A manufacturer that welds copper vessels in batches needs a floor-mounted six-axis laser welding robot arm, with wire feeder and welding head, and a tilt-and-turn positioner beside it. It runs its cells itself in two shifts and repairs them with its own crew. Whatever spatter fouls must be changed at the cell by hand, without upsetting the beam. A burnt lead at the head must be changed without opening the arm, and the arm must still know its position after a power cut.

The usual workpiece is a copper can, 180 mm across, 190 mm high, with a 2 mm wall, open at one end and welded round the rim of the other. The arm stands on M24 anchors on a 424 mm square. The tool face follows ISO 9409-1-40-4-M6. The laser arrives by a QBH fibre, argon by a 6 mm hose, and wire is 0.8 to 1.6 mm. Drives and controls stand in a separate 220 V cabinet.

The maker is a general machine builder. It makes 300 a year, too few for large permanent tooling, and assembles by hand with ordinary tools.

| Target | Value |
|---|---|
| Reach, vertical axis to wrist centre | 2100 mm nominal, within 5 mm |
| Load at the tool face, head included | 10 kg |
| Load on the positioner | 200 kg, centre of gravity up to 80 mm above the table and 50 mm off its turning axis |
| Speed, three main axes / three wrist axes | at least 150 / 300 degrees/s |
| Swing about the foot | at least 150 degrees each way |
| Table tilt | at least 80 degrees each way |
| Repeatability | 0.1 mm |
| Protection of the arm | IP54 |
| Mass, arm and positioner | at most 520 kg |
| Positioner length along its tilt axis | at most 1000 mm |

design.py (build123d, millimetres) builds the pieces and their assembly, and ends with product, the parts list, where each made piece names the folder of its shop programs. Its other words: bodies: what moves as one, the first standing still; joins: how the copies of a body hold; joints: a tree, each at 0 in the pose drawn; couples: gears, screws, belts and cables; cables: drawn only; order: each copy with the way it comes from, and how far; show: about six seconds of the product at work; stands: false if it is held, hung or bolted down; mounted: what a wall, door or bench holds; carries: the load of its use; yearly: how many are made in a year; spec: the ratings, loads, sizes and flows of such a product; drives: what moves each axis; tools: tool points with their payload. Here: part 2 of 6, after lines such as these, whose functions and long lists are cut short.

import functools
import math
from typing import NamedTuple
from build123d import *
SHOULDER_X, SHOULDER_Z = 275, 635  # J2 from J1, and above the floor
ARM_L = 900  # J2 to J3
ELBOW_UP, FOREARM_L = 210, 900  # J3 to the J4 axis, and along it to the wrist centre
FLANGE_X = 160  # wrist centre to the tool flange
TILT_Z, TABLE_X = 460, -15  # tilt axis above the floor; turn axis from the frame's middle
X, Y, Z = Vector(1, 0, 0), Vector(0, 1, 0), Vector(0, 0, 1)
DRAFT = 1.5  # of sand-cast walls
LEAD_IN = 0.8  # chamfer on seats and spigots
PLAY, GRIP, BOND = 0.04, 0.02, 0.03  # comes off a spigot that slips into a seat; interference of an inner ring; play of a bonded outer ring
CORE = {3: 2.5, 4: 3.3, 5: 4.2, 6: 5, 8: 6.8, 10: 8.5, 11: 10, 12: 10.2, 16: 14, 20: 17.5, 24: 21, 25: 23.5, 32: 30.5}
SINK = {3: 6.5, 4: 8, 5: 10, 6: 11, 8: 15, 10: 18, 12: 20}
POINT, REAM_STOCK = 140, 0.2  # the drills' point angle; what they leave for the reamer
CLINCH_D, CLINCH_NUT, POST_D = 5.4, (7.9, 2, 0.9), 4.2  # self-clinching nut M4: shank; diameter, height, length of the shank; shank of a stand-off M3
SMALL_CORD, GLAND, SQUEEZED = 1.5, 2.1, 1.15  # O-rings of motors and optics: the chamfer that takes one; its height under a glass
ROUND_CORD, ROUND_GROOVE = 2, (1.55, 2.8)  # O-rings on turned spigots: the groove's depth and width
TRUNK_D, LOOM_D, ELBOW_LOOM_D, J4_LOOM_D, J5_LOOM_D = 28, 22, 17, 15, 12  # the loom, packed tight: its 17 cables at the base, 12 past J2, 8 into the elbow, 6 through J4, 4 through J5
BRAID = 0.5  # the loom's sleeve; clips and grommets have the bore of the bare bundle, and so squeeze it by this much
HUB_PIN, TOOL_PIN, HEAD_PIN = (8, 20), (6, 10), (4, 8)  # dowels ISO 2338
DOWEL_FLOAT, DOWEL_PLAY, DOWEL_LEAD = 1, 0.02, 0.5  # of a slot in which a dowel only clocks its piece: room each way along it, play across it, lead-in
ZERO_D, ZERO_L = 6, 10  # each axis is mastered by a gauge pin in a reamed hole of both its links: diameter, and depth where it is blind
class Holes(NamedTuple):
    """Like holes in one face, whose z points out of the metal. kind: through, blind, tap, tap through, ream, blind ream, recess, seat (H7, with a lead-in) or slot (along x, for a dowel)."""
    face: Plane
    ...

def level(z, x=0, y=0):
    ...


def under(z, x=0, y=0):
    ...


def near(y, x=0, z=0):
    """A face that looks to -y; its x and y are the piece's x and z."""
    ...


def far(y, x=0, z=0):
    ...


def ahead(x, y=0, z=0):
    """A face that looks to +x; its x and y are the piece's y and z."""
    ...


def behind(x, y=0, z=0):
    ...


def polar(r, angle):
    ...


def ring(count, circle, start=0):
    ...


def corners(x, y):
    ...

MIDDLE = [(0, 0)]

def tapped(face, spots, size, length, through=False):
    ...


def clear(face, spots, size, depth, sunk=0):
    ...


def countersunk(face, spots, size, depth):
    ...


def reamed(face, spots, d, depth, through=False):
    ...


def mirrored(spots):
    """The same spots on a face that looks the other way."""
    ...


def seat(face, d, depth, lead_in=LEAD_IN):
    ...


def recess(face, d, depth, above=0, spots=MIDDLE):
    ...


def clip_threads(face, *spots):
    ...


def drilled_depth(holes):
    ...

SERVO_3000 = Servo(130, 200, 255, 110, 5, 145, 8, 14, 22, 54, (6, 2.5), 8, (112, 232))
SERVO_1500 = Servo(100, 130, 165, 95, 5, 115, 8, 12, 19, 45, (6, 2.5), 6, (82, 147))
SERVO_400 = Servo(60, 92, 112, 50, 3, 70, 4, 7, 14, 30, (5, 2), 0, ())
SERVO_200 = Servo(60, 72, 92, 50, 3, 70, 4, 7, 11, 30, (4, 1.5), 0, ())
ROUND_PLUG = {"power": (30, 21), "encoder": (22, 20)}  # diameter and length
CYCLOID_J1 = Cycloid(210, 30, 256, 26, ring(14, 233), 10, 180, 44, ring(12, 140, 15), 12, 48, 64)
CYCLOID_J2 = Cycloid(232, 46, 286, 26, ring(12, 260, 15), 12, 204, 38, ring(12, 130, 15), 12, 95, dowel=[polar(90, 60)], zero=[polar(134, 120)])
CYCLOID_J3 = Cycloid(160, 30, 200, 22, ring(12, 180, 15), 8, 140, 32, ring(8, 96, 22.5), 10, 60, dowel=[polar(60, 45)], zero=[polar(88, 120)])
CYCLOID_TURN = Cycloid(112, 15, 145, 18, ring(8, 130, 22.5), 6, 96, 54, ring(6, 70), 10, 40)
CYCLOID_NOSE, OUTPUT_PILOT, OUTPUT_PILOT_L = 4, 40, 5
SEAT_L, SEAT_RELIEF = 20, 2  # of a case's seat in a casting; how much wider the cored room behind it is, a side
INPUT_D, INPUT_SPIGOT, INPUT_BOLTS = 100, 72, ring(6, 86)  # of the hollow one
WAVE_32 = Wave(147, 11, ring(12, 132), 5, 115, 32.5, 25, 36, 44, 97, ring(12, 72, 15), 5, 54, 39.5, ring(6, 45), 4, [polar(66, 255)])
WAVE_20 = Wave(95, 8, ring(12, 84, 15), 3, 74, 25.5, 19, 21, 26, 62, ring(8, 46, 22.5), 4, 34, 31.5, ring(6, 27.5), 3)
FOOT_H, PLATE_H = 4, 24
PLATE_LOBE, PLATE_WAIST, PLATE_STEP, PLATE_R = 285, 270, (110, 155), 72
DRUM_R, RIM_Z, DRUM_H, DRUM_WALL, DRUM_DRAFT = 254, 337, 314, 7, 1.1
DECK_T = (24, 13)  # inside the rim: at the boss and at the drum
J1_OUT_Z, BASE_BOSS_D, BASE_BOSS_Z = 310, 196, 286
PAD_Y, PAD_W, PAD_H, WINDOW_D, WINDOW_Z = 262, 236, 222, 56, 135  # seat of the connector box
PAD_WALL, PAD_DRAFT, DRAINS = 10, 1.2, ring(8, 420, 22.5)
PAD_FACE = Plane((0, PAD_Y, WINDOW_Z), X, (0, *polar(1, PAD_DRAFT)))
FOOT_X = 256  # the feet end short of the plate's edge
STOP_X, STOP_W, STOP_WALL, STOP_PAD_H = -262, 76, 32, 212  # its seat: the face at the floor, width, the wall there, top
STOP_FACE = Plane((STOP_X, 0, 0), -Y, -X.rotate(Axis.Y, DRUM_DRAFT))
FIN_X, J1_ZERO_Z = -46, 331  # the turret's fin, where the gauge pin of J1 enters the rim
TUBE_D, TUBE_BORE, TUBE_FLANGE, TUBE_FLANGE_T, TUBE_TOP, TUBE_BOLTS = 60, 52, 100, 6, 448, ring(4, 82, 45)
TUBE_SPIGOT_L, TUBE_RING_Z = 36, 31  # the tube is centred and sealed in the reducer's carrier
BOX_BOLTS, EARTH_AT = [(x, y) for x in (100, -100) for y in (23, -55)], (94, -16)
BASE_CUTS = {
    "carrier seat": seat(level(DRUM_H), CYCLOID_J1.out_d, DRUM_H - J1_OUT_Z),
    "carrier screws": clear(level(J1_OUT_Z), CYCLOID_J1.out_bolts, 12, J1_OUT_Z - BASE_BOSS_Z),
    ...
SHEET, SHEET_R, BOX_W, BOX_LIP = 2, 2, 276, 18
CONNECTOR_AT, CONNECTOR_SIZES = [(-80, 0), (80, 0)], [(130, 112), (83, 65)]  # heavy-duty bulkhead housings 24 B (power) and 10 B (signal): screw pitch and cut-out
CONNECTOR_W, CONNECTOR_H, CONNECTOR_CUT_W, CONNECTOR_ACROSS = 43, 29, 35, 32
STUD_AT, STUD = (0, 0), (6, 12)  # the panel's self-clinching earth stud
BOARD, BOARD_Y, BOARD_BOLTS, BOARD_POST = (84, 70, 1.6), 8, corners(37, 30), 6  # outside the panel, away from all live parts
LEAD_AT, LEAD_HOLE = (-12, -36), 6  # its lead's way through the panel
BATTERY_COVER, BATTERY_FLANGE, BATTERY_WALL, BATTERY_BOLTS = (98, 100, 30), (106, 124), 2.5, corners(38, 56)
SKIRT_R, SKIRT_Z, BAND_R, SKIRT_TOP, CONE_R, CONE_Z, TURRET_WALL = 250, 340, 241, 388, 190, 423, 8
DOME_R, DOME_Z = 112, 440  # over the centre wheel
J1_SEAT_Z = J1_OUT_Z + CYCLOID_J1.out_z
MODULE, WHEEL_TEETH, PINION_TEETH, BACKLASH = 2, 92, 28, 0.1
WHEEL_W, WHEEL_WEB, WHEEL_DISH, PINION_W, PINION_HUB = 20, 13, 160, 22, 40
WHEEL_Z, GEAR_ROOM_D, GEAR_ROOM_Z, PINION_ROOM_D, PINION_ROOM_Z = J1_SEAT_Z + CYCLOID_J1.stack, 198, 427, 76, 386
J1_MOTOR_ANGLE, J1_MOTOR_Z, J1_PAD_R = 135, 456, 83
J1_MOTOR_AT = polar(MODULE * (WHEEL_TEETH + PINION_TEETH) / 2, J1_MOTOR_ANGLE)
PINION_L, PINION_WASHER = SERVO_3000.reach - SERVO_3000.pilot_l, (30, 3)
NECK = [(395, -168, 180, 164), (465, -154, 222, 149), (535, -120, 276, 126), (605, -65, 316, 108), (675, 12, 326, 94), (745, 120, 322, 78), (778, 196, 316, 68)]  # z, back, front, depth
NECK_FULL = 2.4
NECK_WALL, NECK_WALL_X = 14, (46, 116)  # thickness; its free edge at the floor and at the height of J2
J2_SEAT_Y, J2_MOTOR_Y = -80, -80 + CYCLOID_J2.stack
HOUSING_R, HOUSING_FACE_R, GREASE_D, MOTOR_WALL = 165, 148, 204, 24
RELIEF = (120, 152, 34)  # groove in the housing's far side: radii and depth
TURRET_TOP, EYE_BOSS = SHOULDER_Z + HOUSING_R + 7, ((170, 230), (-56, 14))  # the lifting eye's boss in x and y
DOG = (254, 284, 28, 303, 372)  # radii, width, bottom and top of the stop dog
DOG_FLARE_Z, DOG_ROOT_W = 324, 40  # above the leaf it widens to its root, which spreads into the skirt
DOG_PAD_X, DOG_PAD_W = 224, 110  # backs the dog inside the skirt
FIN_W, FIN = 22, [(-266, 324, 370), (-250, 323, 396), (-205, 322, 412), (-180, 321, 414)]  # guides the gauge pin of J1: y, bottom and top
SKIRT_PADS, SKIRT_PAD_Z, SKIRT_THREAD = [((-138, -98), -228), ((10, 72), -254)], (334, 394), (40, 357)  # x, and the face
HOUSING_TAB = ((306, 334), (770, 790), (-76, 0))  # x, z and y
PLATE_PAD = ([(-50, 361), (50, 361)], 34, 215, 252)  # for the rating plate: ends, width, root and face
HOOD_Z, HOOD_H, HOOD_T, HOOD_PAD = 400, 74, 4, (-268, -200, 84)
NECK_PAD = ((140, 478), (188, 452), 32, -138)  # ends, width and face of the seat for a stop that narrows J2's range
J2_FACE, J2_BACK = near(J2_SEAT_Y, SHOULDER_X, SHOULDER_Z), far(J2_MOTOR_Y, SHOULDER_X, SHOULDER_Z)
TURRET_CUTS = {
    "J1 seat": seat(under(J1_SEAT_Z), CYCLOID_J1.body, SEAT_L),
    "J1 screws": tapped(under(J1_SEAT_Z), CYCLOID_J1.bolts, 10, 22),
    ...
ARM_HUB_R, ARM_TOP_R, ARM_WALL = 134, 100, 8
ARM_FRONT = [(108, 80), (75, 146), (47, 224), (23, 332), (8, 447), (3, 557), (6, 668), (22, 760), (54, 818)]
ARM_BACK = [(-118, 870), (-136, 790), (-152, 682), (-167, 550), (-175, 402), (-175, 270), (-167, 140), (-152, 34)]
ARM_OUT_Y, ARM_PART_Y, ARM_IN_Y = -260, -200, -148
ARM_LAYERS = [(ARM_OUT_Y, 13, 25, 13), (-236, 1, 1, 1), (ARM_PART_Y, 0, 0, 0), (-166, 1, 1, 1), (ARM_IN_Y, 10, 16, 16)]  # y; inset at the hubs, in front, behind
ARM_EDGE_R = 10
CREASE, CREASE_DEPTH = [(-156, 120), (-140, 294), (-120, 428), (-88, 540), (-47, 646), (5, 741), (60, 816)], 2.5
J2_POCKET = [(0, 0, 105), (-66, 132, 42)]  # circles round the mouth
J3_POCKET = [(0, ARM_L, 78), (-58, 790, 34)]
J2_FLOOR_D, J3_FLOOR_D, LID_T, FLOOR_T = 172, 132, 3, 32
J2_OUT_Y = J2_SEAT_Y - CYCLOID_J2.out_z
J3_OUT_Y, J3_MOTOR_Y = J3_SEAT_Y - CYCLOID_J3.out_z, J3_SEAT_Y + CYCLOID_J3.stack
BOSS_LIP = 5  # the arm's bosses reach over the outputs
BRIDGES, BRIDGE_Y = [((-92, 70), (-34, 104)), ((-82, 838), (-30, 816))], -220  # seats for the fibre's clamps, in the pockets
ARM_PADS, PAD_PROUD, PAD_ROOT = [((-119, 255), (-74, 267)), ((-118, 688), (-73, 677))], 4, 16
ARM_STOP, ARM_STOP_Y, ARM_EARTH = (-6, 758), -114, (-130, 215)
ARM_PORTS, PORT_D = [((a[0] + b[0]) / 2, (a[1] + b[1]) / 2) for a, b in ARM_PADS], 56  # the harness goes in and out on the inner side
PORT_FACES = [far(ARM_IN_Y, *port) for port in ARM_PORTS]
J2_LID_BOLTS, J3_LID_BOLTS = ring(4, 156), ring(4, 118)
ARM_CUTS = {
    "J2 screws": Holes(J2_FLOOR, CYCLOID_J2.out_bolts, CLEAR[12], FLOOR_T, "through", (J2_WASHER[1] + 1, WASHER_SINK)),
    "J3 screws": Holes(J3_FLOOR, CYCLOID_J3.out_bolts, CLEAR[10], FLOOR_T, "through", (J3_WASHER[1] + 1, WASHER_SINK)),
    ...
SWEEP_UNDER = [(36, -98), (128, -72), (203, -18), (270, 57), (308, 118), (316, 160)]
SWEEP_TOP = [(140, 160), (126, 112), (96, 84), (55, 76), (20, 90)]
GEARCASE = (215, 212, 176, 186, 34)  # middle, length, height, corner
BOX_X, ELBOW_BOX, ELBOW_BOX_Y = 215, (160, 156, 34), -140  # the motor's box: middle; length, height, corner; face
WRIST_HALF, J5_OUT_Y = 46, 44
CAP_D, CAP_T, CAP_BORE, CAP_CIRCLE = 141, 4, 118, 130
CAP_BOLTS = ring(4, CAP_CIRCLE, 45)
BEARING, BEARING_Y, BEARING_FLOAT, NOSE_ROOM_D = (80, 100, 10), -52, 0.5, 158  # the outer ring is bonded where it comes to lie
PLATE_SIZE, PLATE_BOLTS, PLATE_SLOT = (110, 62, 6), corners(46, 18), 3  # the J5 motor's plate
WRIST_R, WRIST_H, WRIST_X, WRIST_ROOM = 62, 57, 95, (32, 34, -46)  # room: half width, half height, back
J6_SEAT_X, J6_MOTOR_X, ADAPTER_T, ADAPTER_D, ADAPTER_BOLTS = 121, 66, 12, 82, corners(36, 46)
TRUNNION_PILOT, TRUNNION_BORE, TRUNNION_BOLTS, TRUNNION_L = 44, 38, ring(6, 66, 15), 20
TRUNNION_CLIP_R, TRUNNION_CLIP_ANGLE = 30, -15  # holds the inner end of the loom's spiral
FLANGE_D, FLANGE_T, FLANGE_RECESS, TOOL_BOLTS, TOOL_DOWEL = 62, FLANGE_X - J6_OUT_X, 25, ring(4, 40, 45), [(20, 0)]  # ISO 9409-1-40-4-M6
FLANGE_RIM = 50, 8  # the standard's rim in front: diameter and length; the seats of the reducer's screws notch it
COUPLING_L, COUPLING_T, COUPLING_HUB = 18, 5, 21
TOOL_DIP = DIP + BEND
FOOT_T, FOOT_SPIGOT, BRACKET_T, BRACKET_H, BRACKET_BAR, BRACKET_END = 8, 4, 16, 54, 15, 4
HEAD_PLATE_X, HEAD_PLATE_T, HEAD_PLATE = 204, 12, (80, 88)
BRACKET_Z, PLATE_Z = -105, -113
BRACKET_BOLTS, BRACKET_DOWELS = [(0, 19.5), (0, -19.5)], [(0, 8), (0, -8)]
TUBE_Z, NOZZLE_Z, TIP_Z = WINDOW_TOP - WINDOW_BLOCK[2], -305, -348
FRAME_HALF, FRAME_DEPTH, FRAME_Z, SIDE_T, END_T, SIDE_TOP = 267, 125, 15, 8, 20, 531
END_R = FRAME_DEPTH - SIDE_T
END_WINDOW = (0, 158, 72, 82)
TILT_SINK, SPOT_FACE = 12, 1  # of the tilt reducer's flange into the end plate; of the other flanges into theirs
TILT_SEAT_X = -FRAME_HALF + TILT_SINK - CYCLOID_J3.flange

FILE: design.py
TILT_OUT_X = TILT_SEAT_X + CYCLOID_J3.out_z
CRADLE_HALF, CRADLE_T, CRADLE_Z, CRADLE_W, CRADLE_DECK, CHEEK_R = TABLE_X - TILT_OUT_X, 20, 534, 132, (200, 180), 66
CRADLE_PAD_L = 48
TILT_ZERO_Y, TURN_ZERO = 50, [(-85, 75)]
TABLE_D, TABLE_T, TABLE_RADII, TABLE_PORT = 404, 12, (110, 146, 182), (78, -78)
TURN_SEAT_Z = CRADLE_Z + SPOT_FACE - CYCLOID_TURN.flange
TABLE_Z = TURN_SEAT_Z + CYCLOID_TURN.out_z
DRIVE_BOX, DRIVE_BOX_Z, DRIVE_SLOT = (180, 160), 246, (80, 166, 360)  # slot: width, length, height of its middle
SHROUD_L, SHROUD_Z, SHROUD_SCREW_X = 242, 330, TILT_SEAT_X - 16
IDLER_D, IDLER_L, IDLER_BORE, IDLER_BEARING = 166, 82, 124, (40, 80, 18)
HOUSING_D, HOUSING_T, HOUSING_SPIGOT, HOUSING_PLAY, HOUSING_BOLTS = IDLER_D - 2 * SHEET - 1, 24, 5, 0.2, ring(6, 142)
HOUSING_PORT, HOUSING_PORT_D, HOUSING_SLIT = (0, -51), 18, 10  # the turn motor's cables are laid in from the rim
IDLER_FLOAT = 2  # along the axis: the outer ring is bonded where it comes to lie
PIN_FLANGE, PIN_FLANGE_T, PIN_BORE = 120, 18, ROUND_PLUG["power"][0] + 2  # the plugs pass its bore
CAN = (180, 190, 2)
# The can lies on two lands, the upper one above its centre of gravity, and a rubber ring in the lower one grips it
MANDREL_D, MANDREL_H, MANDREL_BORE, MANDREL_FLOOR, MANDREL_WAY = CAN[0] - 2 * CAN[2] - 0.1, 140, 156, 14, 25
MANDREL_LANDS, MANDREL_RELIEF, MANDREL_LEAD = (22, 118, 122), 2, 15  # top of the lower land, ends of the upper one; depth between them; angle of the lead-ins
MANDREL_CORD, MANDREL_GROOVE, MANDREL_RING_Z = 3, (2.6, 4), 10
MANDREL_BOLTS, MANDREL_VENT = ring(3, 120), [(-60, 0)]  # the vent lets the air out of the can
DRIVE_PORT, BOX_PORT, CABLE_PORT_D = (84, -102), (62, 445), 40  # the motors' plugs pass
SOCKET_PLATE, SOCKET_BOLTS, SOCKET_AT = (104, 132), corners(42, 56), [(0, 18), (0, -22)]
SOCKET_SIZES, SOCKET_SHELL = [(32, 36), (25, 30)], 30  # power and signal: thread and hexagon; their sealed rear shells
DRIVE_END_CUTS = {  # origin on the tilt axis in the outer face, which looks to +z
    "flange seat": seat(level(0), CYCLOID_J3.od, TILT_SINK),
    "nose way": recess(level(-TILT_SINK), CYCLOID_J3.body + 2, END_T - TILT_SINK),
    "screws": tapped(level(-TILT_SINK), CYCLOID_J3.bolts, 8, END_T - TILT_SINK, True),
    "cable way": Holes(level(0), [DRIVE_PORT], CABLE_PORT_D, END_T, "through"),
    "tooling holes": tapped(level(0), [(-90, -110), (-30, -118), (40, -118)], 6, END_T, True),  # hold the plate on the mill
    "clip": clip_threads(under(-END_T), (99, 250)),
}
IDLER_END_CUTS = {
    "housing face": recess(level(0), HOUSING_D + 2, SPOT_FACE),
    "housing seat": seat(level(-SPOT_FACE), IDLER_BORE, END_T - SPOT_FACE),
    "screws": tapped(level(-SPOT_FACE), HOUSING_BOLTS, 8, END_T - SPOT_FACE, True),
    "tilt zero": reamed(level(0), [(TILT_ZERO_Y, CRADLE_Z + CRADLE_T / 2 - TILT_Z)], ZERO_D, END_T, True),
    "socket screws": tapped(level(0, y=END_WINDOW[1] - TILT_Z), SOCKET_BOLTS, 5, END_T, True),
    "clip": clip_threads(under(-END_T), (15, 130)),
    "earth screw": tapped(under(-END_T), [(-30, 175)], 6, 11),
}
CHEEK_CUTS = {"pilot": seat(level(0), OUTPUT_PILOT, CRADLE_T), "screws": clear(level(0), CYCLOID_J3.out_bolts, 10, CRADLE_T)}
CRADLE_CUTS = {
    "flange face": recess(under(0), CYCLOID_TURN.od + 2, SPOT_FACE),
    "nose seat": seat(under(SPOT_FACE), CYCLOID_TURN.body, CRADLE_T - SPOT_FACE),
    "screws": tapped(under(SPOT_FACE), CYCLOID_TURN.bolts, 6, CRADLE_T - SPOT_FACE, True),
    "clip": clip_threads(under(0), (135, -36)),
    "tooling holes": clear(under(0), corners(105, 45), 8, CRADLE_T),  # hold the cradle on the mill
    "turn zero": reamed(under(0), mirrored(TURN_ZERO), ZERO_D, CRADLE_T, True),
    "tilt zero": reamed(ahead(CRADLE_HALF, TILT_ZERO_Y, CRADLE_T / 2), MIDDLE, ZERO_D, ZERO_L),
}
TABLE_CUTS = {
    "pilot": seat(under(0), OUTPUT_PILOT, TABLE_T),
    "screws": clear(under(0), CYCLOID_TURN.out_bolts, 10, TABLE_T),
    "fixture holes": tapped(under(0), [spot for r in TABLE_RADII for spot in ring(4, 2 * r)], 8, TABLE_T, True),
    "mandrel screws": tapped(under(0), MANDREL_BOLTS, 8, TABLE_T, True),
    "vent": Holes(under(0), MANDREL_VENT, 6, TABLE_T, "through"),
    "turn zero": reamed(under(0), mirrored(TURN_ZERO), ZERO_D, TABLE_T, True),
}
TILT_ADAPTER_D = 2 * (END_R - SHEET) - 1
SHROUD_ANGLES, IDLER_ANGLES = (0, 90, 180), (90, 210, 330)


def radial(r, angle, z):
    """The face that touches a round of radius r about z at that angle."""
    return Plane((*polar(r, angle), z), Z, (*polar(1, angle), 0))


TILT_ADAPTER_CUTS = {  # origin on the reducer's seat, the motor at -z
    "screws": clear(under(-CYCLOID_J3.stack), CYCLOID_J3.bolts, 8, CYCLOID_J3.stack),
    "motor screws": tapped(under(-CYCLOID_J3.stack), SERVO_1500.bolts, 8, 15),
    "grease ports": tapped(under(-CYCLOID_J3.stack), ring(2, 132), 8, MOTOR_WALL, True),
    **{f"hood screw {k}": tapped(radial(TILT_ADAPTER_D / 2, a, SHROUD_SCREW_X - TILT_SEAT_X), MIDDLE, 5, 10) for k, a in enumerate(SHROUD_ANGLES, 1)},
}
TURN_ADAPTER = (DRIVE_BOX[0] - 2 * SHEET - 0.2, CYCLOID_TURN.od)
BOX_SCREWS, BOX_SCREW_Z = [(55, 0), (-55, 0)], -20
TURN_ADAPTER_CUTS = {
    "reducer seat": seat(level(0), CYCLOID_TURN.body, CYCLOID_TURN.back + 2),
    "motor seat": seat(under(-CYCLOID_TURN.stack), SERVO_1500.pilot, CYCLOID_TURN.stack - CYCLOID_TURN.back - 2, GLAND),
    "screws": clear(under(-CYCLOID_TURN.stack), CYCLOID_TURN.bolts, 6, CYCLOID_TURN.stack, 10),
    "motor screws": tapped(under(-CYCLOID_TURN.stack), SERVO_1500.bolts, 8, 15),
    **{f"grease port {k}": tapped(radial(TURN_ADAPTER[1] / 2, a, -27), MIDDLE, 8, (TURN_ADAPTER[1] - SERVO_1500.pilot) / 2 + 0.5, True) for k, a in ((1, 90), (2, 270))},
    "box screws right": tapped(ahead(TURN_ADAPTER[0] / 2, z=BOX_SCREW_Z), BOX_SCREWS, 5, 12),
    "box screws left": tapped(behind(-TURN_ADAPTER[0] / 2, z=BOX_SCREW_Z), BOX_SCREWS, 5, 12),
}
DRIVE_BOX_H = CRADLE_Z - 1 - DRIVE_BOX_Z - SHEET
DRIVE_BOX_MIDDLE = DRIVE_BOX_Z + SHEET + DRIVE_BOX_H / 2
DRIVE_BOX_PATH = [(x, y - SHEET * (y > 0)) for x, y in corners(DRIVE_BOX[0] / 2, DRIVE_BOX[1] / 2)[1:] + corners(DRIVE_BOX[0] / 2, DRIVE_BOX[1] / 2)[:1]]
DRIVE_BOX_CUTS = {
    "screws right": clear(ahead(DRIVE_BOX[0] / 2, z=TURN_SEAT_Z + BOX_SCREW_Z), BOX_SCREWS, 5, SHEET),
    "screws left": clear(behind(-DRIVE_BOX[0] / 2, z=TURN_SEAT_Z + BOX_SCREW_Z), BOX_SCREWS, 5, SHEET),
}
HOUSING_CUTS = {  # origin on the end plate's outer face
    "screws": clear(level(HOUSING_T), HOUSING_BOLTS, 8, HOUSING_T + SPOT_FACE),
    "cable way": Holes(level(HOUSING_T), [HOUSING_PORT], HOUSING_PORT_D, HOUSING_T + HOUSING_SPIGOT, "through"),
    **{f"cap screw {k}": tapped(radial(HOUSING_D / 2, a, HOUSING_T / 2), MIDDLE, 4, 10) for k, a in enumerate(IDLER_ANGLES, 1)},
}
IDLER_CAP_CUTS = {f"screw {k}": clear(radial(IDLER_D / 2, a, HOUSING_T / 2), MIDDLE, 4, SHEET + 1) for k, a in enumerate(IDLER_ANGLES, 1)}
PIN_CUTS = {"screws": tapped(under(0), CYCLOID_J3.out_bolts, 10, PIN_FLANGE_T, True)}
MANDREL_CUTS = {
    "screws": clear(level(MANDREL_FLOOR), MANDREL_BOLTS, 8, MANDREL_FLOOR),
    "table screws' heads": Holes(level(MANDREL_FLOOR), CYCLOID_TURN.out_bolts, SINK[10], MANDREL_FLOOR, "through"),
    "vent": Holes(level(MANDREL_FLOOR), MANDREL_VENT, 6, MANDREL_FLOOR, "through"),
}
WHEEL_CUTS = {"screws": clear(level(WHEEL_WEB), INPUT_BOLTS, 6, WHEEL_WEB)}
J1_TUBE_CUTS = {"screws": clear(under(-TUBE_FLANGE_T), TUBE_BOLTS, 6, TUBE_FLANGE_T)}
J4_TUBE_D, J4_TUBE_BORE, J4_TUBE_L, J4_TUBE_FLANGE, J4_TUBE_T = 33, 29, 100, 84, 4
LOOM_BUSH_BORE, LOOM_BUSH_Z = J4_LOOM_D + 2 * BRAID, -4  # shuts the tube's mouth; it lies on the loom's sleeve and lets it turn
J4_TUBE_CUTS = {"screws": clear(level(J4_TUBE_T), WAVE_32.out_bolts, 5, J4_TUBE_T)}
TRUNNION_CUTS = {"screws": clear(level(TRUNNION_L), TRUNNION_BOLTS, 4, TRUNNION_L, 7), "clip": clip_threads(level(TRUNNION_L), polar(TRUNNION_CLIP_R, TRUNNION_CLIP_ANGLE))}
CAP_CUTS = {"screws": countersunk(level(CAP_T), CAP_BOLTS, 3, CAP_T), "jacking threads": tapped(level(CAP_T), ring(2, CAP_CIRCLE), 3, CAP_T, True)}  # two of its own screws push it out
COUPLING_CUTS = {"screws": clear(under(-COUPLING_T), WAVE_20.in_bolts, 3, COUPLING_T)}
J2_LID_CUTS = {"screws": countersunk(level(LID_T), J2_LID_BOLTS, 3, LID_T)}
J3_LID_CUTS = {"screws": countersunk(level(LID_T), J3_LID_BOLTS, 3, LID_T)}
SOCKET_PLATE_CUTS = {name: tapped(level(SIDE_T), [spot], size, SIDE_T, True) for name, spot, (size, _) in zip(("power socket", "signal socket"), SOCKET_AT, SOCKET_SIZES)}  # M32 x 1.5 and M25 x 1.5
PANEL_CUTS = {
    "connector nuts": Holes(level(SHEET), [(x + u, y + v) for (x, y), (pitch, _) in zip(CONNECTOR_AT, CONNECTOR_SIZES) for u, v in corners(CONNECTOR_ACROSS / 2, pitch / 2)], CLINCH_D, SHEET, "through"),
    "cover nuts": Holes(level(SHEET), BATTERY_BOLTS, CLINCH_D, SHEET, "through"),
    "posts": Holes(level(SHEET, y=BOARD_Y), BOARD_BOLTS, POST_D, SHEET, "through"),
    "lead": Holes(level(SHEET), [LEAD_AT], LEAD_HOLE, SHEET, "through"),
    "earth stud": Holes(level(SHEET), [STUD_AT], STUD[0], SHEET, "through"),
}
BRACKET_FOOT = Plane(Rot(0, TOOL_DIP, 0) * behind(FLANGE_X + FOOT_T).location)
BRACKET_CUTS = {
    "foot screws": tapped(BRACKET_FOOT, BRACKET_BOLTS, 5, 11),
    "foot dowels": reamed(BRACKET_FOOT, BRACKET_DOWELS, HEAD_PIN[0], BRACKET_END + 0.5, True),
    "plate screws": tapped(ahead(HEAD_PLATE_X, z=BRACKET_Z), BRACKET_BOLTS, 5, 11),
    "plate dowels": reamed(ahead(HEAD_PLATE_X, z=BRACKET_Z), BRACKET_DOWELS, HEAD_PIN[0], BRACKET_END + 0.5, True),
}
J5_PLATE_CUTS = {"pilot": seat(under(0), SERVO_400.pilot, PLATE_SIZE[2]), "motor screws": tapped(under(0), SERVO_400.bolts, 4, PLATE_SIZE[2], True)}

# ---------------------------------------------------------------- turned pieces: half sections as (diameter, z, chamfer), outside upward, then inside downward
C, RING_PLAY = LEAD_IN, 0.2  # the play of a spigot that an O-ring seals
J1_TUBE = [(TUBE_BORE, -TUBE_FLANGE_T, 2), (TUBE_FLANGE, -TUBE_FLANGE_T, C), (TUBE_FLANGE, 0, C), (CYCLOID_J1.bore - RING_PLAY, 0), (CYCLOID_J1.bore - RING_PLAY, TUBE_SPIGOT_L, C), (TUBE_D - PLAY, TUBE_SPIGOT_L),
           (TUBE_D - PLAY, TUBE_TOP - BASE_BOSS_Z, 1.5), (TUBE_BORE, TUBE_TOP - BASE_BOSS_Z, 1.5)]
# Slippery guides with flared mouths keep the twisting loom off the rims of the J1 tube and the J4 tube; the motors' plugs pass them
GUIDE_L, GUIDE_FLANGE_T, GUIDE_PLAY, J1_GUIDE_BORE, J4_GUIDE_BORE = 26, 5, 0.1, 40, 22
# Each snaps into a groove of its tube with barbed fingers, which lie clear of the loom
FINGERS, FINGER_L, FINGER_T, FINGER_SLOT = 6, 18, 2, 4
BARB, BARB_L, BARB_LEAD, BARB_PLAY = 0.4, 4, 3, 0.2  # height over the tube's bore, length, length of its lead-in; its room in the groove


def guide_section(tube_bore, flange, bore):
    hollow, crest = tube_bore - 2 * FINGER_T, tube_bore + 2 * BARB
    return [(hollow, -GUIDE_L), (tube_bore - 2 * BARB, -GUIDE_L), (crest, BARB_LEAD - GUIDE_L), (crest, 0), (flange, 0), (flange, GUIDE_FLANGE_T, C),
            (bore + 8, GUIDE_FLANGE_T), (bore + 3, GUIDE_FLANGE_T - 2.5), (bore, GUIDE_FLANGE_T - 8), (bore, FINGER_L - GUIDE_L, 1), (hollow, FINGER_L - GUIDE_L)]


def guide_neck(tube_bore):
    """Between barb and flange: diameter and ends."""
    return tube_bore - GUIDE_PLAY, BARB_L - GUIDE_L, 0


def barb_groove(tube_bore, mouth, inward):
    """In the tube: diameter and ends."""
    return tube_bore + 2 * (BARB + BARB_PLAY), *sorted(mouth + inward * depth for depth in (GUIDE_L - BARB_L - BARB_PLAY, GUIDE_L + BARB_PLAY))


J1_GUIDE, J4_GUIDE = guide_section(TUBE_BORE, TUBE_D - 2, J1_GUIDE_BORE), guide_section(J4_TUBE_BORE, J4_TUBE_D, J4_GUIDE_BORE)
J1_BARB_GROOVES, J4_BARB_GROOVE = [barb_groove(TUBE_BORE, TUBE_TOP - BASE_BOSS_Z, -1), barb_groove(TUBE_BORE, -TUBE_FLANGE_T, 1)], barb_groove(J4_TUBE_BORE, -J4_TUBE_L, 1)
WHEEL_BLANK = [(INPUT_SPIGOT, 0, C), (MODULE * (WHEEL_TEETH + 2), 0), (MODULE * (WHEEL_TEETH + 2), WHEEL_W), (WHEEL_DISH, WHEEL_W, C), (WHEEL_DISH, WHEEL_WEB, 2), (INPUT_SPIGOT, WHEEL_WEB, C)]
PINION_BLANK = [(SERVO_3000.shaft, 0, C), (MODULE * (PINION_TEETH + 2), 0), (MODULE * (PINION_TEETH + 2), PINION_W), (PINION_HUB, PINION_W), (PINION_HUB, PINION_L, C), (SERVO_3000.shaft, PINION_L, C)]
J4_TUBE = [(J4_TUBE_BORE, -J4_TUBE_L, 1), (J4_TUBE_D, -J4_TUBE_L, 0.5), (J4_TUBE_D, 0), (J4_TUBE_FLANGE, 0, 0.5), (J4_TUBE_FLANGE, J4_TUBE_T, 0.5), (J4_TUBE_BORE, J4_TUBE_T, 1.5)]
TRUNNION = [(TRUNNION_BORE, -5, C), (TRUNNION_PILOT - PLAY, -5, C), (TRUNNION_PILOT - PLAY, 0), (BEARING[0] + GRIP, 0, C), (BEARING[0] + GRIP, TRUNNION_L - 4), (BEARING[0] + 6, TRUNNION_L - 4), (BEARING[0] + 6, TRUNNION_L, C), (TRUNNION_BORE, TRUNNION_L, 3)]
CAP_SPIGOT, CAP_RING_Z = 8, -4.2
CAP_GROOVE, TUBE_GROOVE = ((bore - 2 * ROUND_GROOVE[0], z - ROUND_GROOVE[1] / 2, z + ROUND_GROOVE[1] / 2) for bore, z in ((CAP_BORE, CAP_RING_Z), (CYCLOID_J1.bore, TUBE_RING_Z)))
CAP = [(0, -CAP_SPIGOT), (CAP_BORE - 0.1, -CAP_SPIGOT, C), (CAP_BORE - 0.1, 0), (CAP_D, 0), (CAP_D, CAP_T, C), (0, CAP_T)]
COUPLING = [(SERVO_200.shaft, -COUPLING_L, 0.5), (COUPLING_HUB, -COUPLING_L, 0.5), (COUPLING_HUB, -COUPLING_T), (WAVE_20.in_d, -COUPLING_T), (WAVE_20.in_d, 0), (WAVE_20.bore - PLAY, 0), (WAVE_20.bore - PLAY, 3, 0.5), (SERVO_200.shaft, 3, 0.5)]
_front, _back, _floor = J6_SEAT_X - WRIST_X, J6_MOTOR_X - WRIST_X, J6_SEAT_X - WRIST_X - WAVE_20.back - 1.5
ADAPTER_SECTION = [(SERVO_200.pilot, _back, C), (ADAPTER_D - PLAY, _back, C), (ADAPTER_D - PLAY, 0), (135, 0), (135, ADAPTER_T), (2 * WRIST_HALF - 1, ADAPTER_T), (2 * WRIST_HALF - 1, _front, 0.5),
                   (WAVE_20.body, _front, C), (WAVE_20.body, _floor), (SERVO_200.pilot, _floor)]
FLANGE = [(0, -1.8), (WAVE_20.shaft + 5 - PLAY, -1.8, 0.5), (WAVE_20.shaft + 5 - PLAY, 0), (FLANGE_D, 0, C), (FLANGE_D, FLANGE_T - FLANGE_RIM[1], C), (FLANGE_RIM[0], FLANGE_T - FLANGE_RIM[1]), (FLANGE_RIM[0], FLANGE_T, C), (0, FLANGE_T)]
FOOT = [(0, -FOOT_SPIGOT), (FLANGE_RECESS - PLAY, -FOOT_SPIGOT, C), (FLANGE_RECESS - PLAY, 0), (FLANGE_D, 0, 0.5), (FLANGE_D, FOOT_T, C), (0, FOOT_T)]
TUBE_L, NOZZLE_L = TUBE_Z - NOZZLE_Z, NOZZLE_Z - TIP_Z
TUBE_THREAD, NOZZLE_THREAD = (24, 29, 19.4, 5), (16, 19, 12.8, 3)  # size and length; diameter and width of the relief
TUBE_FLATS, NOZZLE_FLATS = (24, -40, -20), (16, -30, -2)  # for two wrenches: width across, and ends

NOZZLE_TUBE = [(CORE[16], -TUBE_L), (23, -TUBE_L, C), (23, -36), (27, -34), (27, -10), (44, -2), (44, 0), (TUBE_THREAD[0], 0), (TUBE_THREAD[0], TUBE_THREAD[1], 2), (CORE[16], TUBE_THREAD[1])]
NOZZLE = [(7, -NOZZLE_L), (11, -NOZZLE_L), (19, -8), (19, 0), (NOZZLE_THREAD[0], 0), (NOZZLE_THREAD[0], NOZZLE_THREAD[1], 1.4), (7, NOZZLE_THREAD[1])]
NOZZLE_CUTS = {"beam way": Holes(level(NOZZLE_THREAD[1]), MIDDLE, 9.5, 48, "blind")}  # passes the beam at a wobble of 2.5 each way
NOZZLE_TUBE_CUTS = {"nozzle thread": tapped(under(-TUBE_L), MIDDLE, 16, NOZZLE_THREAD[1] + 4, True)}
PIN_SHOULDER = FRAME_HALF - TABLE_X - CRADLE_HALF
PIN = [(PIN_BORE, -8, 2), (OUTPUT_PILOT - PLAY, -8, C), (OUTPUT_PILOT - PLAY, 0), (PIN_FLANGE, 0, C), (PIN_FLANGE, PIN_FLANGE_T, C), (50, PIN_FLANGE_T), (50, PIN_SHOULDER), (IDLER_BEARING[0] + GRIP, PIN_SHOULDER), (IDLER_BEARING[0] + GRIP, PIN_SHOULDER + IDLER_BEARING[2], C), (PIN_BORE, PIN_SHOULDER + IDLER_BEARING[2], 2)]
IDLER_HOUSING = [(IDLER_BEARING[1] + BOND, -HOUSING_SPIGOT, C), (IDLER_BORE - HOUSING_PLAY, -HOUSING_SPIGOT, C), (IDLER_BORE - HOUSING_PLAY, -SPOT_FACE), (HOUSING_D, -SPOT_FACE, C), (HOUSING_D, HOUSING_T, 2), (IDLER_BEARING[1] - 8, HOUSING_T, C), (IDLER_BEARING[1] - 8, IDLER_BEARING[2] + IDLER_FLOAT), (IDLER_BEARING[1] + BOND, IDLER_BEARING[2] + IDLER_FLOAT)]
TILT_ADAPTER = [(SERVO_1500.pilot, -CYCLOID_J3.stack, GLAND), (TILT_ADAPTER_D, -CYCLOID_J3.stack, 2), (TILT_ADAPTER_D, 0, C), (CYCLOID_J3.body, 0, C), (CYCLOID_J3.body, MOTOR_WALL - CYCLOID_J3.stack), (SERVO_1500.pilot, MOTOR_WALL - CYCLOID_J3.stack)]
_spigot, _lead = TABLE_T - OUTPUT_PILOT_L - 1, math.tan(math.radians(MANDREL_LEAD))
MANDREL = [(MANDREL_WAY, -_spigot, C), (OUTPUT_PILOT - PLAY, -_spigot, C), (OUTPUT_PILOT - PLAY, 0), (MANDREL_D, 0, C), (MANDREL_D, MANDREL_LANDS[2]), (MANDREL_D - 2 * _lead * (MANDREL_H - MANDREL_LANDS[2]), MANDREL_H),
           (MANDREL_BORE, MANDREL_H, C), (MANDREL_BORE, MANDREL_FLOOR), (MANDREL_WAY, MANDREL_FLOOR)]
MANDREL_WAIST = [(MANDREL_D, MANDREL_LANDS[0]), *[(MANDREL_D - 2 * MANDREL_RELIEF, z + way * MANDREL_RELIEF / _lead) for z, way in zip(MANDREL_LANDS, (1, -1))], (MANDREL_D, MANDREL_LANDS[1])]
RING_GROOVE = (CAN[0] - 2 * CAN[2] - 2 * MANDREL_GROOVE[0], MANDREL_RING_Z - MANDREL_GROOVE[1] / 2, MANDREL_RING_Z + MANDREL_GROOVE[1] / 2)


# ================================================================ features that several pieces use
def section(points):
    """A half section (r, z), ready to revolve about z."""
    with BuildSketch(Plane.XZ) as sketch:
        Polygon(*points, align=None)
    return sketch.sketch


def spun(points):
    with BuildPart() as body:
        revolve(section(points), Axis.Z)
    return body.part


def rod(face, d, length, end_d=None):
    """A round or a cone that stands on a face; a negative length goes into it."""
    return face.location * spun([(0, 0), (d / 2, 0), ((d if end_d is None else end_d) / 2, length), (0, length)])


def block(x, y, z):
    """A block between the given pairs of coordinates."""
    return Solid.make_box(x[1] - x[0], y[1] - y[0], z[1] - z[0], Plane((x[0], y[0], z[0])))


def slot_outline(width):
    with BuildSketch() as outline:
        SlotCenterToCenter(2 * DOWEL_FLOAT, width)
    return outline.sketch


def slot_shape(holes):
    with BuildPart() as slot:
        extrude(slot_outline(holes.d), -holes.depth)
        extrude(under(0) * slot_outline(holes.sink[0]), DOWEL_LEAD, taper=45)
    return slot.part


def hole_shape(holes):
    """What one of the holes takes away, its mouth on z = 0."""
    if holes.kind == "slot":
        return slot_shape(holes)
    r, depth, top = holes.d / 2, holes.depth, holes.above or 0.5 * (holes.kind != "recess")
    side = [(r, top)]
    if len(holes.sink) == 2:
        side = [(holes.sink[0] / 2, top), (holes.sink[0] / 2, -holes.sink[1]), (r, -holes.sink[1])]
    elif holes.sink:
        side = [(holes.sink[0] / 2, 0), (r, r - holes.sink[0] / 2)]
    side.append((r, -depth))
    if holes.kind in ("tap", "blind ream"):
        r, depth = (CORE[holes.d] if holes.kind == "tap" else holes.d - REAM_STOCK) / 2, drilled_depth(holes)
        side += [(r, -holes.depth), (r, -depth)]
    if holes.kind in ("tap", "blind", "blind ream"):
        depth += r / math.tan(math.radians(POINT / 2))
    return spun([(0, side[0][1]), *side, (0, -depth)])


def machine(cuts):
    """Takes the listed holes, recesses and seats out of the piece that is being built."""
    for holes in cuts.values():
        with Locations(*[holes.face.location * Pos(*spot) for spot in holes.spots]):
            add(hole_shape(holes), mode=Mode.SUBTRACT)


def inset(points, by):
    """An edge moved to its left; by is one distance, or one for each point."""
    moved = []
    for k, point in enumerate(points):
        way = (Vector(points[min(k + 1, len(points) - 1)]) - Vector(points[max(k - 1, 0)])).normalized()
        step = by[k] if isinstance(by, list) else by
        moved.append((point[0] - way.Y * step, point[1] + way.X * step))
    return moved


def hull(face, circles, grow=0):
    """The outline of a band laid round circles (x, y, r) that are listed anticlockwise."""
    circles = [(x, y, r + grow) for x, y, r in circles]
    ways = [math.degrees(math.atan2(b[1] - a[1], b[0] - a[0]) - math.acos((a[2] - b[2]) / math.dist(a[:2], b[:2]))) for a, b in zip(circles, circles[1:] + circles[:1])]
    with BuildSketch(face) as sketch:
        with BuildLine():
            arcs = [CenterArc((x, y), r, ways[k - 1], (ways[k] - ways[k - 1]) % 360) for k, (x, y, r) in enumerate(circles)]
            for a, b in zip(arcs, arcs[1:] + arcs[:1]):
                Line(a @ 1, b @ 0)
        make_face()
    return sketch.sketch


def rounded(face, length, height, r, less=0):
    with BuildSketch(face) as sketch:
        RectangleRounded(length - 2 * less, height - 2 * less, max(r - less, 2))
    return sketch.sketch


def layered(outlines):
    """A drafted body through outlines that lie one behind the other."""
    return Solid.make_loft([outline.face().outer_wire() for outline in outlines], ruled=True)


def taper(length, angle=DRAFT):
    return abs(length) * math.tan(math.radians(angle))


def pad(ends, width, root_y, face_y):
    """An oblong boss along y, drafted toward its face."""
    circles = [(*end, width / 2) for end in ends]
    return layered([hull(near(root_y), circles, taper(face_y - root_y, 3)), hull(near(face_y), circles)])


def lug(x, z, y, r=4):
    """A block between pairs of coordinates, drafted both ways from y = 0."""
    layers = [y[0], 0, y[1]] if y[0] < 0 < y[1] else y
    return layered([rounded(near(at, sum(x) / 2, sum(z) / 2), x[1] - x[0], z[1] - z[0], r + 2, taper(at, 2)) for at in layers])


def round_edges(body, r, layers):
    """Rounds the creases of a layered body at the given y."""
    return body.fillet(r, [e for e in body.edges() if any(abs((e @ t).Y - y) < 0.01 for y in layers for t in (0.3,)) and abs((e @ 0.3).Y - (e @ 0.7).Y) < 0.01])


# ================================================================ base
# The castings are drawn without the pattern maker's small inside fillets
def plate_outline():
    side = [(-PLATE_LOBE, -PLATE_LOBE), (-PLATE_STEP[1], -PLATE_LOBE), (-PLATE_STEP[0], -PLATE_WAIST), (PLATE_STEP[0], -PLATE_WAIST), (PLATE_STEP[1], -PLATE_LOBE)]
    with BuildSketch(level(FOOT_H)) as outline:
        Polygon(*[tuple(Vector(p).rotate(Axis.Z, 90 * k))[:2] for k in range(4) for p in side], align=None)
        fillet(outline.vertices(), PLATE_R)
    return outline.sketch


def base_feet(height):
    with BuildPart() as feet:
        extrude(plate_outline(), -height, taper=2)
        for turn in (0, 90):
            Box(2 * PLATE_STEP[0], 3 * PLATE_LOBE, 4 * PLATE_H, rotation=(0, 0, turn), mode=Mode.SUBTRACT)
        Box(2 * FOOT_X, 3 * PLATE_LOBE, 4 * PLATE_H, mode=Mode.INTERSECT)
    return feet.part


@functools.cache
def base_skin():
    top_r = DRUM_R - taper(RIM_Z, DRUM_DRAFT)
    with BuildPart() as skin:
        extrude(plate_outline(), PLATE_H - FOOT_H, taper=2)
        add(spun([(0, FOOT_H), (DRUM_R, FOOT_H), (top_r, RIM_Z), (top_r - DRUM_WALL + 1, RIM_Z), (top_r - DRUM_WALL, DRUM_H + 4), (top_r - DRUM_WALL - 4, DRUM_H), (0, DRUM_H)]))
        fillet([e for e in skin.edges().filter_by(GeomType.CIRCLE) if abs(e.arc_center.Z - PLATE_H) < 0.01 and e.radius > 200], 10)
        add(layered([rounded(level(z, 0, PAD_Y - 50), PAD_W, 100, 12, (z - WINDOW_Z) * math.tan(math.radians(PAD_DRAFT))) for z in (PLATE_H - 2, PAD_H)]))
        add(layered([rounded(level(z, STOP_X + STOP_W / 2), STOP_W, STOP_W, 7, taper(z, DRUM_DRAFT)) for z in (PLATE_H - 2, STOP_PAD_H)]))
    return skin.part


@functools.cache
def base_room():
    """The drum's hollow, its bay and window behind the connector box, and the rib behind the stop."""
    r, roof = DRUM_R - DRUM_WALL, DRUM_H - DECK_T[1]
    top_r, boss = r - taper(roof, DRUM_DRAFT), BASE_BOSS_D / 2
    with BuildPart() as room:
        with BuildSketch(Plane.XZ) as half:
            Polygon((0, -40), (r - 2, -40), (r, FOOT_H), (top_r, roof), (boss + 4, DRUM_H - DECK_T[0]), (boss, BASE_BOSS_Z), (0, BASE_BOSS_Z), align=None)
            fillet(half.vertices().group_by(Axis.Y)[-1], 8)
        revolve(axis=Axis.Z)
        extrude(rounded(far(150, z=(PLATE_H + PAD_H) / 2), 2 * BOX_BOLTS[0][0] - 28, PAD_H - PLATE_H - 24, 12), PAD_Y - PAD_WALL - 150)
        add(rod(PAD_FACE, WINDOW_D, -2 * PAD_WALL))
        extrude(rounded(Plane(STOP_FACE.location * Pos(0, (PLATE_H + DRUM_H) / 2, -STOP_WALL)), STOP_W - 16, DRUM_H - PLATE_H, 8), STOP_WALL, taper=-10, mode=Mode.SUBTRACT)
    return room.part


def make_base():
    with BuildPart() as base:
        add(base_skin())
        add(base_feet(FOOT_H))
        add(base_room(), mode=Mode.SUBTRACT)
        machine(BASE_CUTS)
    return base.part


# ================================================================ turret
def neck_section(z, back, front, depth, past=0):
    """Half an oval, open toward +y."""
    middle, half = (back + front) / 2, (front - back) / 2
    points = [(middle + half * math.copysign(abs(math.cos(t)) ** (2 / NECK_FULL), math.cos(t)) * (1 - 0.02 * math.sin(t)), -depth * math.sin(t) ** (2 / NECK_FULL)) for t in (math.pi * k / 8 for k in range(1, 8))]
    with BuildSketch(level(z)) as sketch:
        with BuildLine():
            bow = Spline((front, past), *points, (back, past), tangents=((-0.06, -1), (-0.06, 1)), tangent_scalars=(1, 1))
            Line(bow @ 1, bow @ 0)
        make_face()
    return sketch.sketch.face().outer_wire()


def motor_pad(z):
    """Under the J1 motor."""
    with BuildSketch(level(z)) as outline:
        add(hull(level(0), [(*J1_MOTOR_AT, J1_PAD_R), (J1_MOTOR_AT[0], -40, J1_PAD_R + 4)]))
        split(bisect_by=Plane.XZ, keep=Keep.BOTTOM)
    return outline.sketch


def hood_pad(stock=0):
    """Under the hood; the casting's gate is milled off its end."""
    end, root, width = HOOD_PAD
    return lug((end - 3, root), (SKIRT_TOP - 12, HOOD_Z + 2), (-width / 2, width / 2)) & block((end - stock, 0), (-width, width), (0, HOOD_Z))


def eye_boss():
    """For a lifting eye, with the stock on its face."""
    return lug(EYE_BOSS[0], (TURRET_TOP - 50, TURRET_TOP + 3.5), EYE_BOSS[1])


def stop_dog():
    inner, outer, width, bottom, top = DOG
    plan = [(DOG_PAD_X, DOG_PAD_W / 2), (outer - 12, DOG_ROOT_W / 2), (outer, DOG_ROOT_W / 2)]
    flank = [(width / 2, bottom), (width / 2, DOG_FLARE_Z), (DOG_ROOT_W / 2, SKIRT_Z + 4), (DOG_ROOT_W / 2, top)]
    with BuildPart() as root:
        with BuildSketch(level(SKIRT_Z)):
            Polygon(*[(x, -y) for x, y in plan], *plan[::-1], align=None)
        extrude(amount=top - SKIRT_Z)
        add(lug((DOG_PAD_X - 4, outer), (SKIRT_Z + 2, top), (-DOG_PAD_W / 2, DOG_PAD_W / 2), 6), mode=Mode.INTERSECT)
    with BuildPart() as leg:
        with BuildSketch(ahead(inner)):
            Polygon(*flank, *[(-y, z) for y, z in flank[::-1]], align=None)
        extrude(amount=outer - inner)
        add(lug((inner, outer - 4), (bottom, SKIRT_Z + 16), (-DOG_ROOT_W, DOG_ROOT_W)), mode=Mode.INTERSECT)
    return root.part + leg.part


@functools.cache
def turret_skin():
    with BuildPart() as housing:
        with BuildSketch(Plane.XZ):
            with BuildLine():
                crown = ThreePointArc((HOUSING_FACE_R, -J2_SEAT_Y), (HOUSING_R - 5, -J2_SEAT_Y / 2), (HOUSING_R, 0))
                Polyline(crown @ 1, (HOUSING_R - 1, 4 - J2_MOTOR_Y), (HOUSING_R - 5, -J2_MOTOR_Y), (0, -J2_MOTOR_Y), (0, -J2_SEAT_Y), crown @ 0)
            make_face()
        revolve(axis=Axis.Z)
    shoulder = near(0, SHOULDER_X, SHOULDER_Z)
    with BuildPart() as neck:
        add(Solid.make_loft([neck_section(*row) for row in NECK]))
        add(rod(J2_FACE, 2 * HOUSING_FACE_R + 4, 80, 2 * HOUSING_FACE_R + 10), mode=Mode.SUBTRACT)  # room for the reducer's flange
    with BuildPart() as skin:
        with BuildSketch(Plane.XZ) as half:
            Polygon((0, SKIRT_Z), (SKIRT_R, SKIRT_Z), (BAND_R, SKIRT_TOP), (CONE_R, CONE_Z), (DOME_R + 20, CONE_Z + 4), (DOME_R, DOME_Z - 3), (0, DOME_Z + 3), align=None)
            fillet([v for v in half.vertices() if v.X > 0 and v.Y > SKIRT_Z], 8)
        revolve(axis=Axis.Z)
        extrude(motor_pad(SKIRT_TOP), J1_MOTOR_Z - SKIRT_TOP, dir=Z)
        add(neck.part)
        add(shoulder.location * housing.part)
        add(stop_dog())
        add(layered([rounded(near(y, FIN_X, (low + top) / 2), FIN_W + taper(y - FIN[0][0], 4), top - low, 4) for y, low, top in FIN]) - rod(level(SKIRT_Z), 2 * SKIRT_R, -40))
        for x, y in SKIRT_PADS:
            add(lug(x, SKIRT_PAD_Z, (y + 40, y)))
        add(hood_pad())
        add(lug((SHOULDER_X - 32, SHOULDER_X - 4), (SHOULDER_Z + HOUSING_R - 20, TURRET_TOP), (-24, 8), 2))
        add(lug(*HOUSING_TAB, 2))
        add(eye_boss() & block((0, 400), (-100, 100), (0, TURRET_TOP)))
        add(pad(NECK_PAD[:2], NECK_PAD[2], 0, NECK_PAD[3]))
        add(pad(*PLATE_PAD))
    return skin.part


@functools.cache
def neck_room():
    """Open toward the far side, behind the wall."""
    with BuildPart() as room:
        add(Solid.make_loft([neck_section(z, back + TURRET_WALL * (1 + (z - CONE_Z) / 400), front - TURRET_WALL - 3, depth - TURRET_WALL, 1) for z, back, front, depth in NECK]))
        add(rod(near(5, SHOULDER_X, SHOULDER_Z), 2 * HOUSING_R + 2, 160, 2 * HOUSING_R + 12), mode=Mode.SUBTRACT)
        split(bisect_by=Plane((0, 0, DOME_Z + 4), X, (0, 0.035, 1)))
        split(bisect_by=Plane.XZ)
        with BuildSketch(near(0)):
            Polygon((NECK_WALL_X[0], CONE_Z), (SHOULDER_X, CONE_Z), (SHOULDER_X, SHOULDER_Z), (NECK_WALL_X[1], SHOULDER_Z), align=None)
        extrude(amount=NECK_WALL, mode=Mode.SUBTRACT)
    return room.part


def relief_room():
    """A groove round the J2 motor's seat."""
    inner, outer, depth = RELIEF
    return J2_BACK.location * spun([(inner, 0), (inner + 7, -depth), (outer - 8, -depth), (outer, 0)])


@functools.cache
def turret_room(stock=0):
    """Under the skirt: the rooms of the J1 reducer and its gears."""
    boss, bore, seat_z, roof = CYCLOID_J1.od / 2 + 2, CYCLOID_J1.body / 2 - stock, J1_SEAT_Z - stock, CONE_Z - TURRET_WALL
    wide, step = CYCLOID_J1.body / 2 + SEAT_RELIEF, J1_SEAT_Z + CYCLOID_J1.back + 2
    with BuildPart() as room:
        with BuildSketch(Plane.XZ) as half:
            Polygon((0, SKIRT_Z - 40), (SKIRT_R - TURRET_WALL, SKIRT_Z - 40), (SKIRT_R - TURRET_WALL, SKIRT_Z), (BAND_R - TURRET_WALL + 1, SKIRT_TOP - 5), (CONE_R - 3, roof), (boss + 3, roof + 3), (boss, seat_z), (bore, seat_z),
                    (bore, J1_SEAT_Z + SEAT_L), (wide, J1_SEAT_Z + SEAT_L), (wide, step), (GEAR_ROOM_D / 2, step), (GEAR_ROOM_D / 2, GEAR_ROOM_Z), (0, GEAR_ROOM_Z), align=None)
            fillet([v for v in half.vertices() if v.X > boss + 1 and v.Y > SKIRT_Z + 1], 6)
        revolve(axis=Axis.Z)
        with BuildPart(mode=Mode.SUBTRACT):  # wall round the pinion
            add(rod(level(PINION_ROOM_Z - 8, *J1_MOTOR_AT), PINION_ROOM_D + 16, 50))
            add(rod(level(SKIRT_Z), 2 * boss - 4, 140), mode=Mode.SUBTRACT)
        add(block((DOG_PAD_X, SKIRT_R), (-DOG_PAD_W / 2, DOG_PAD_W / 2), (SKIRT_Z, CONE_Z)), mode=Mode.SUBTRACT)
        add(rod(level(PINION_ROOM_Z, *J1_MOTOR_AT), PINION_ROOM_D, J1_MOTOR_Z - PINION_ROOM_Z - 4))
    return room.part


def grease_room(unit, d, stock=0):
    """Behind a solid reducer, in the axes of its seat."""
    bore, wide, step, floor = unit.body / 2 - stock, unit.body / 2 + SEAT_RELIEF, -unit.back - 2, MOTOR_WALL - unit.stack
    return spun([(0, 45), (bore - 2, 45), (bore, stock), (bore, -SEAT_L), (wide, -SEAT_L), (wide, step), (d / 2, step), (d / 2 - 2, floor), (0, floor)])


def make_turret():
    with BuildPart() as turret:
        add(turret_skin())
        for room in (turret_room(), neck_room(), relief_room()):
            add(room, mode=Mode.SUBTRACT)
        add(J2_FACE.location * grease_room(CYCLOID_J2, GREASE_D), mode=Mode.SUBTRACT)
        machine(TURRET_CUTS)
    return turret.part


# ================================================================ lower arm
def arm_outline(y, hub, front, back):
    """Two hubs, joined by a bow."""
    fade = [hub + (front - hub) * share for share in (0.5, 0.9, 1, 1, 1, 1, 1, 0.9, 0.4)]
    with BuildSketch(near(y)) as outline:
        with BuildLine():
            low = CenterArc((0, 0), ARM_HUB_R - hub, 205, 160)
            top = CenterArc((0, ARM_L), ARM_TOP_R - hub, -22, 172)
            Spline(low @ 1, *inset(ARM_FRONT, fade), top @ 0, tangents=(low % 1, top % 0), tangent_scalars=(1, 1))
            Spline(top @ 1, *inset(ARM_BACK, back), low @ 0, tangents=(top % 1, low % 0), tangent_scalars=(1, 1))
        make_face()
    return outline.sketch


def crease_outline(y, by):
    with BuildSketch(near(y)) as outline:
        with BuildLine():
            crease = Spline(*inset(CREASE, by))
            Polyline(crease @ 1, (200, 900), (200, 1100), (-250, 1100), (-250, 100), crease @ 0)
        make_face()
    return outline.sketch


@functools.cache
def arm_skin():
    with BuildPart() as skin:
        add(round_edges(layered([arm_outline(*layer) for layer in ARM_LAYERS]), ARM_EDGE_R, [ARM_LAYERS[k][0] for k in (1, 3)]))
        add(layered([crease_outline(ARM_OUT_Y - 1, -2), crease_outline(ARM_OUT_Y + CREASE_DEPTH, 4)]), mode=Mode.SUBTRACT)
        for z, r, out_y in ((0, ARM_HUB_R, J2_OUT_Y), (ARM_L, ARM_TOP_R, J3_OUT_Y)):
            add(rod(far(ARM_LAYERS[3][0] - 4, z=z), 2 * r - 7, out_y + BOSS_LIP - ARM_LAYERS[3][0] + 4, 2 * r - 12))
        for ends in ARM_PADS:
            add(pad(ends, 22, ARM_OUT_Y + 5, ARM_OUT_Y - PAD_PROUD))
        add(rod(far(ARM_STOP_Y, *ARM_STOP), 30, -46, 34))  # seat for a stop that narrows J3's range
        add(rod(far(J2_OUT_Y + BOSS_LIP, *CYCLOID_J2.zero[0]), 18, ARM_IN_Y - 4 - J2_OUT_Y - BOSS_LIP, 21))  # for the gauge pin of J2
    return skin.part


def arm_pocket(circles, floor_d, floor_y, grow=0, past=20):
    (x, z, r), tip = circles
    at = lambda y: (y - ARM_OUT_Y) / (floor_y - ARM_OUT_Y)
    return layered([hull(near(y), [(x, z, r + (floor_d / 2 + 3 - r) * at(y)), (*tip[:2], tip[2] - 5 * at(y))], grow) for y in (ARM_OUT_Y - past, floor_y + grow)])


@functools.cache
def arm_room():
    """The two pockets, and the hollow between them."""
    pockets = [(J2_POCKET, J2_FLOOR_D, J2_OUT_Y - FLOOR_T), (J3_POCKET, J3_FLOOR_D, J3_OUT_Y - FLOOR_T)]
    walls = [(ARM_OUT_Y + ARM_WALL + CREASE_DEPTH, 30, 30, 18), (-232, 10, 10, 10), (-169, 10, 10, 10), (ARM_IN_Y - ARM_WALL, 20, 21, 21)]
    with BuildPart() as room:
        add(layered([arm_outline(*layer) for layer in walls]))
        add(block((-300, 300), (-300, 0), (110, 800)), mode=Mode.INTERSECT)
        for pocket in pockets:
            add(arm_pocket(*pocket, grow=ARM_WALL), mode=Mode.SUBTRACT)
        for ends in ARM_PADS:  # metal for the pads' threads
            add(pad(ends, 20, ARM_OUT_Y + PAD_ROOT, ARM_OUT_Y), mode=Mode.SUBTRACT)
        for pocket, way in zip(pockets, (1, -1)):
            (hub, (x, z, r)), floor_d, floor_y = pocket
            add(arm_pocket(*pocket) & block((-300, 300), (-300, ARM_IN_Y - ARM_WALL), (-200, 1100)))
            add(rod(near(floor_y, *hub[:2]), floor_d + 4, floor_y - ARM_IN_Y + ARM_WALL + 1, floor_d + 6))
            extrude(rounded(level(z, x - 4, -196), 1.2 * r, 56, 14), way * (r + 30))  # window to the hollow
        for face in PORT_FACES:
            add(rod(face, PORT_D, -ARM_WALL - 4))
        for a, b in BRIDGES:
            middle, way = (Vector(a) + Vector(b)) / 2, (Vector(b) - Vector(a)).normalized()
            add(pad([tuple(middle + way * s)[:2] for s in (-75, 75)], 16, BRIDGE_Y + 18, BRIDGE_Y), mode=Mode.SUBTRACT)
            add(pad([tuple(middle + way * s)[:2] for s in (-12, 12)], 28, BRIDGE_Y + 16, BRIDGE_Y - 4), mode=Mode.SUBTRACT)
    return room.part


def make_lower_arm():
    with BuildPart() as arm:
        add(arm_skin())
        add(arm_room(), mode=Mode.SUBTRACT)
        machine(ARM_CUTS)
    return arm.part


# ================================================================ elbow
def sweep_outline(y, by):
    with BuildSketch(near(y)) as outline:
        with BuildLine():
            below, above = Spline(*inset(SWEEP_UNDER, by)), Spline(*inset(SWEEP_TOP, by))
            Line(below @ 1, above @ 0)
            Line(above @ 1, below @ 0)
        make_face()
    return outline.sketch


def gearcase_outline(y, by):
    return rounded(near(y, *GEARCASE[:2]), *GEARCASE[2:], by)


def box_outline(y, by=0):
    return rounded(near(y, BOX_X, ELBOW_UP), *ELBOW_BOX, by - taper(y - ELBOW_BOX_Y, 1.2))
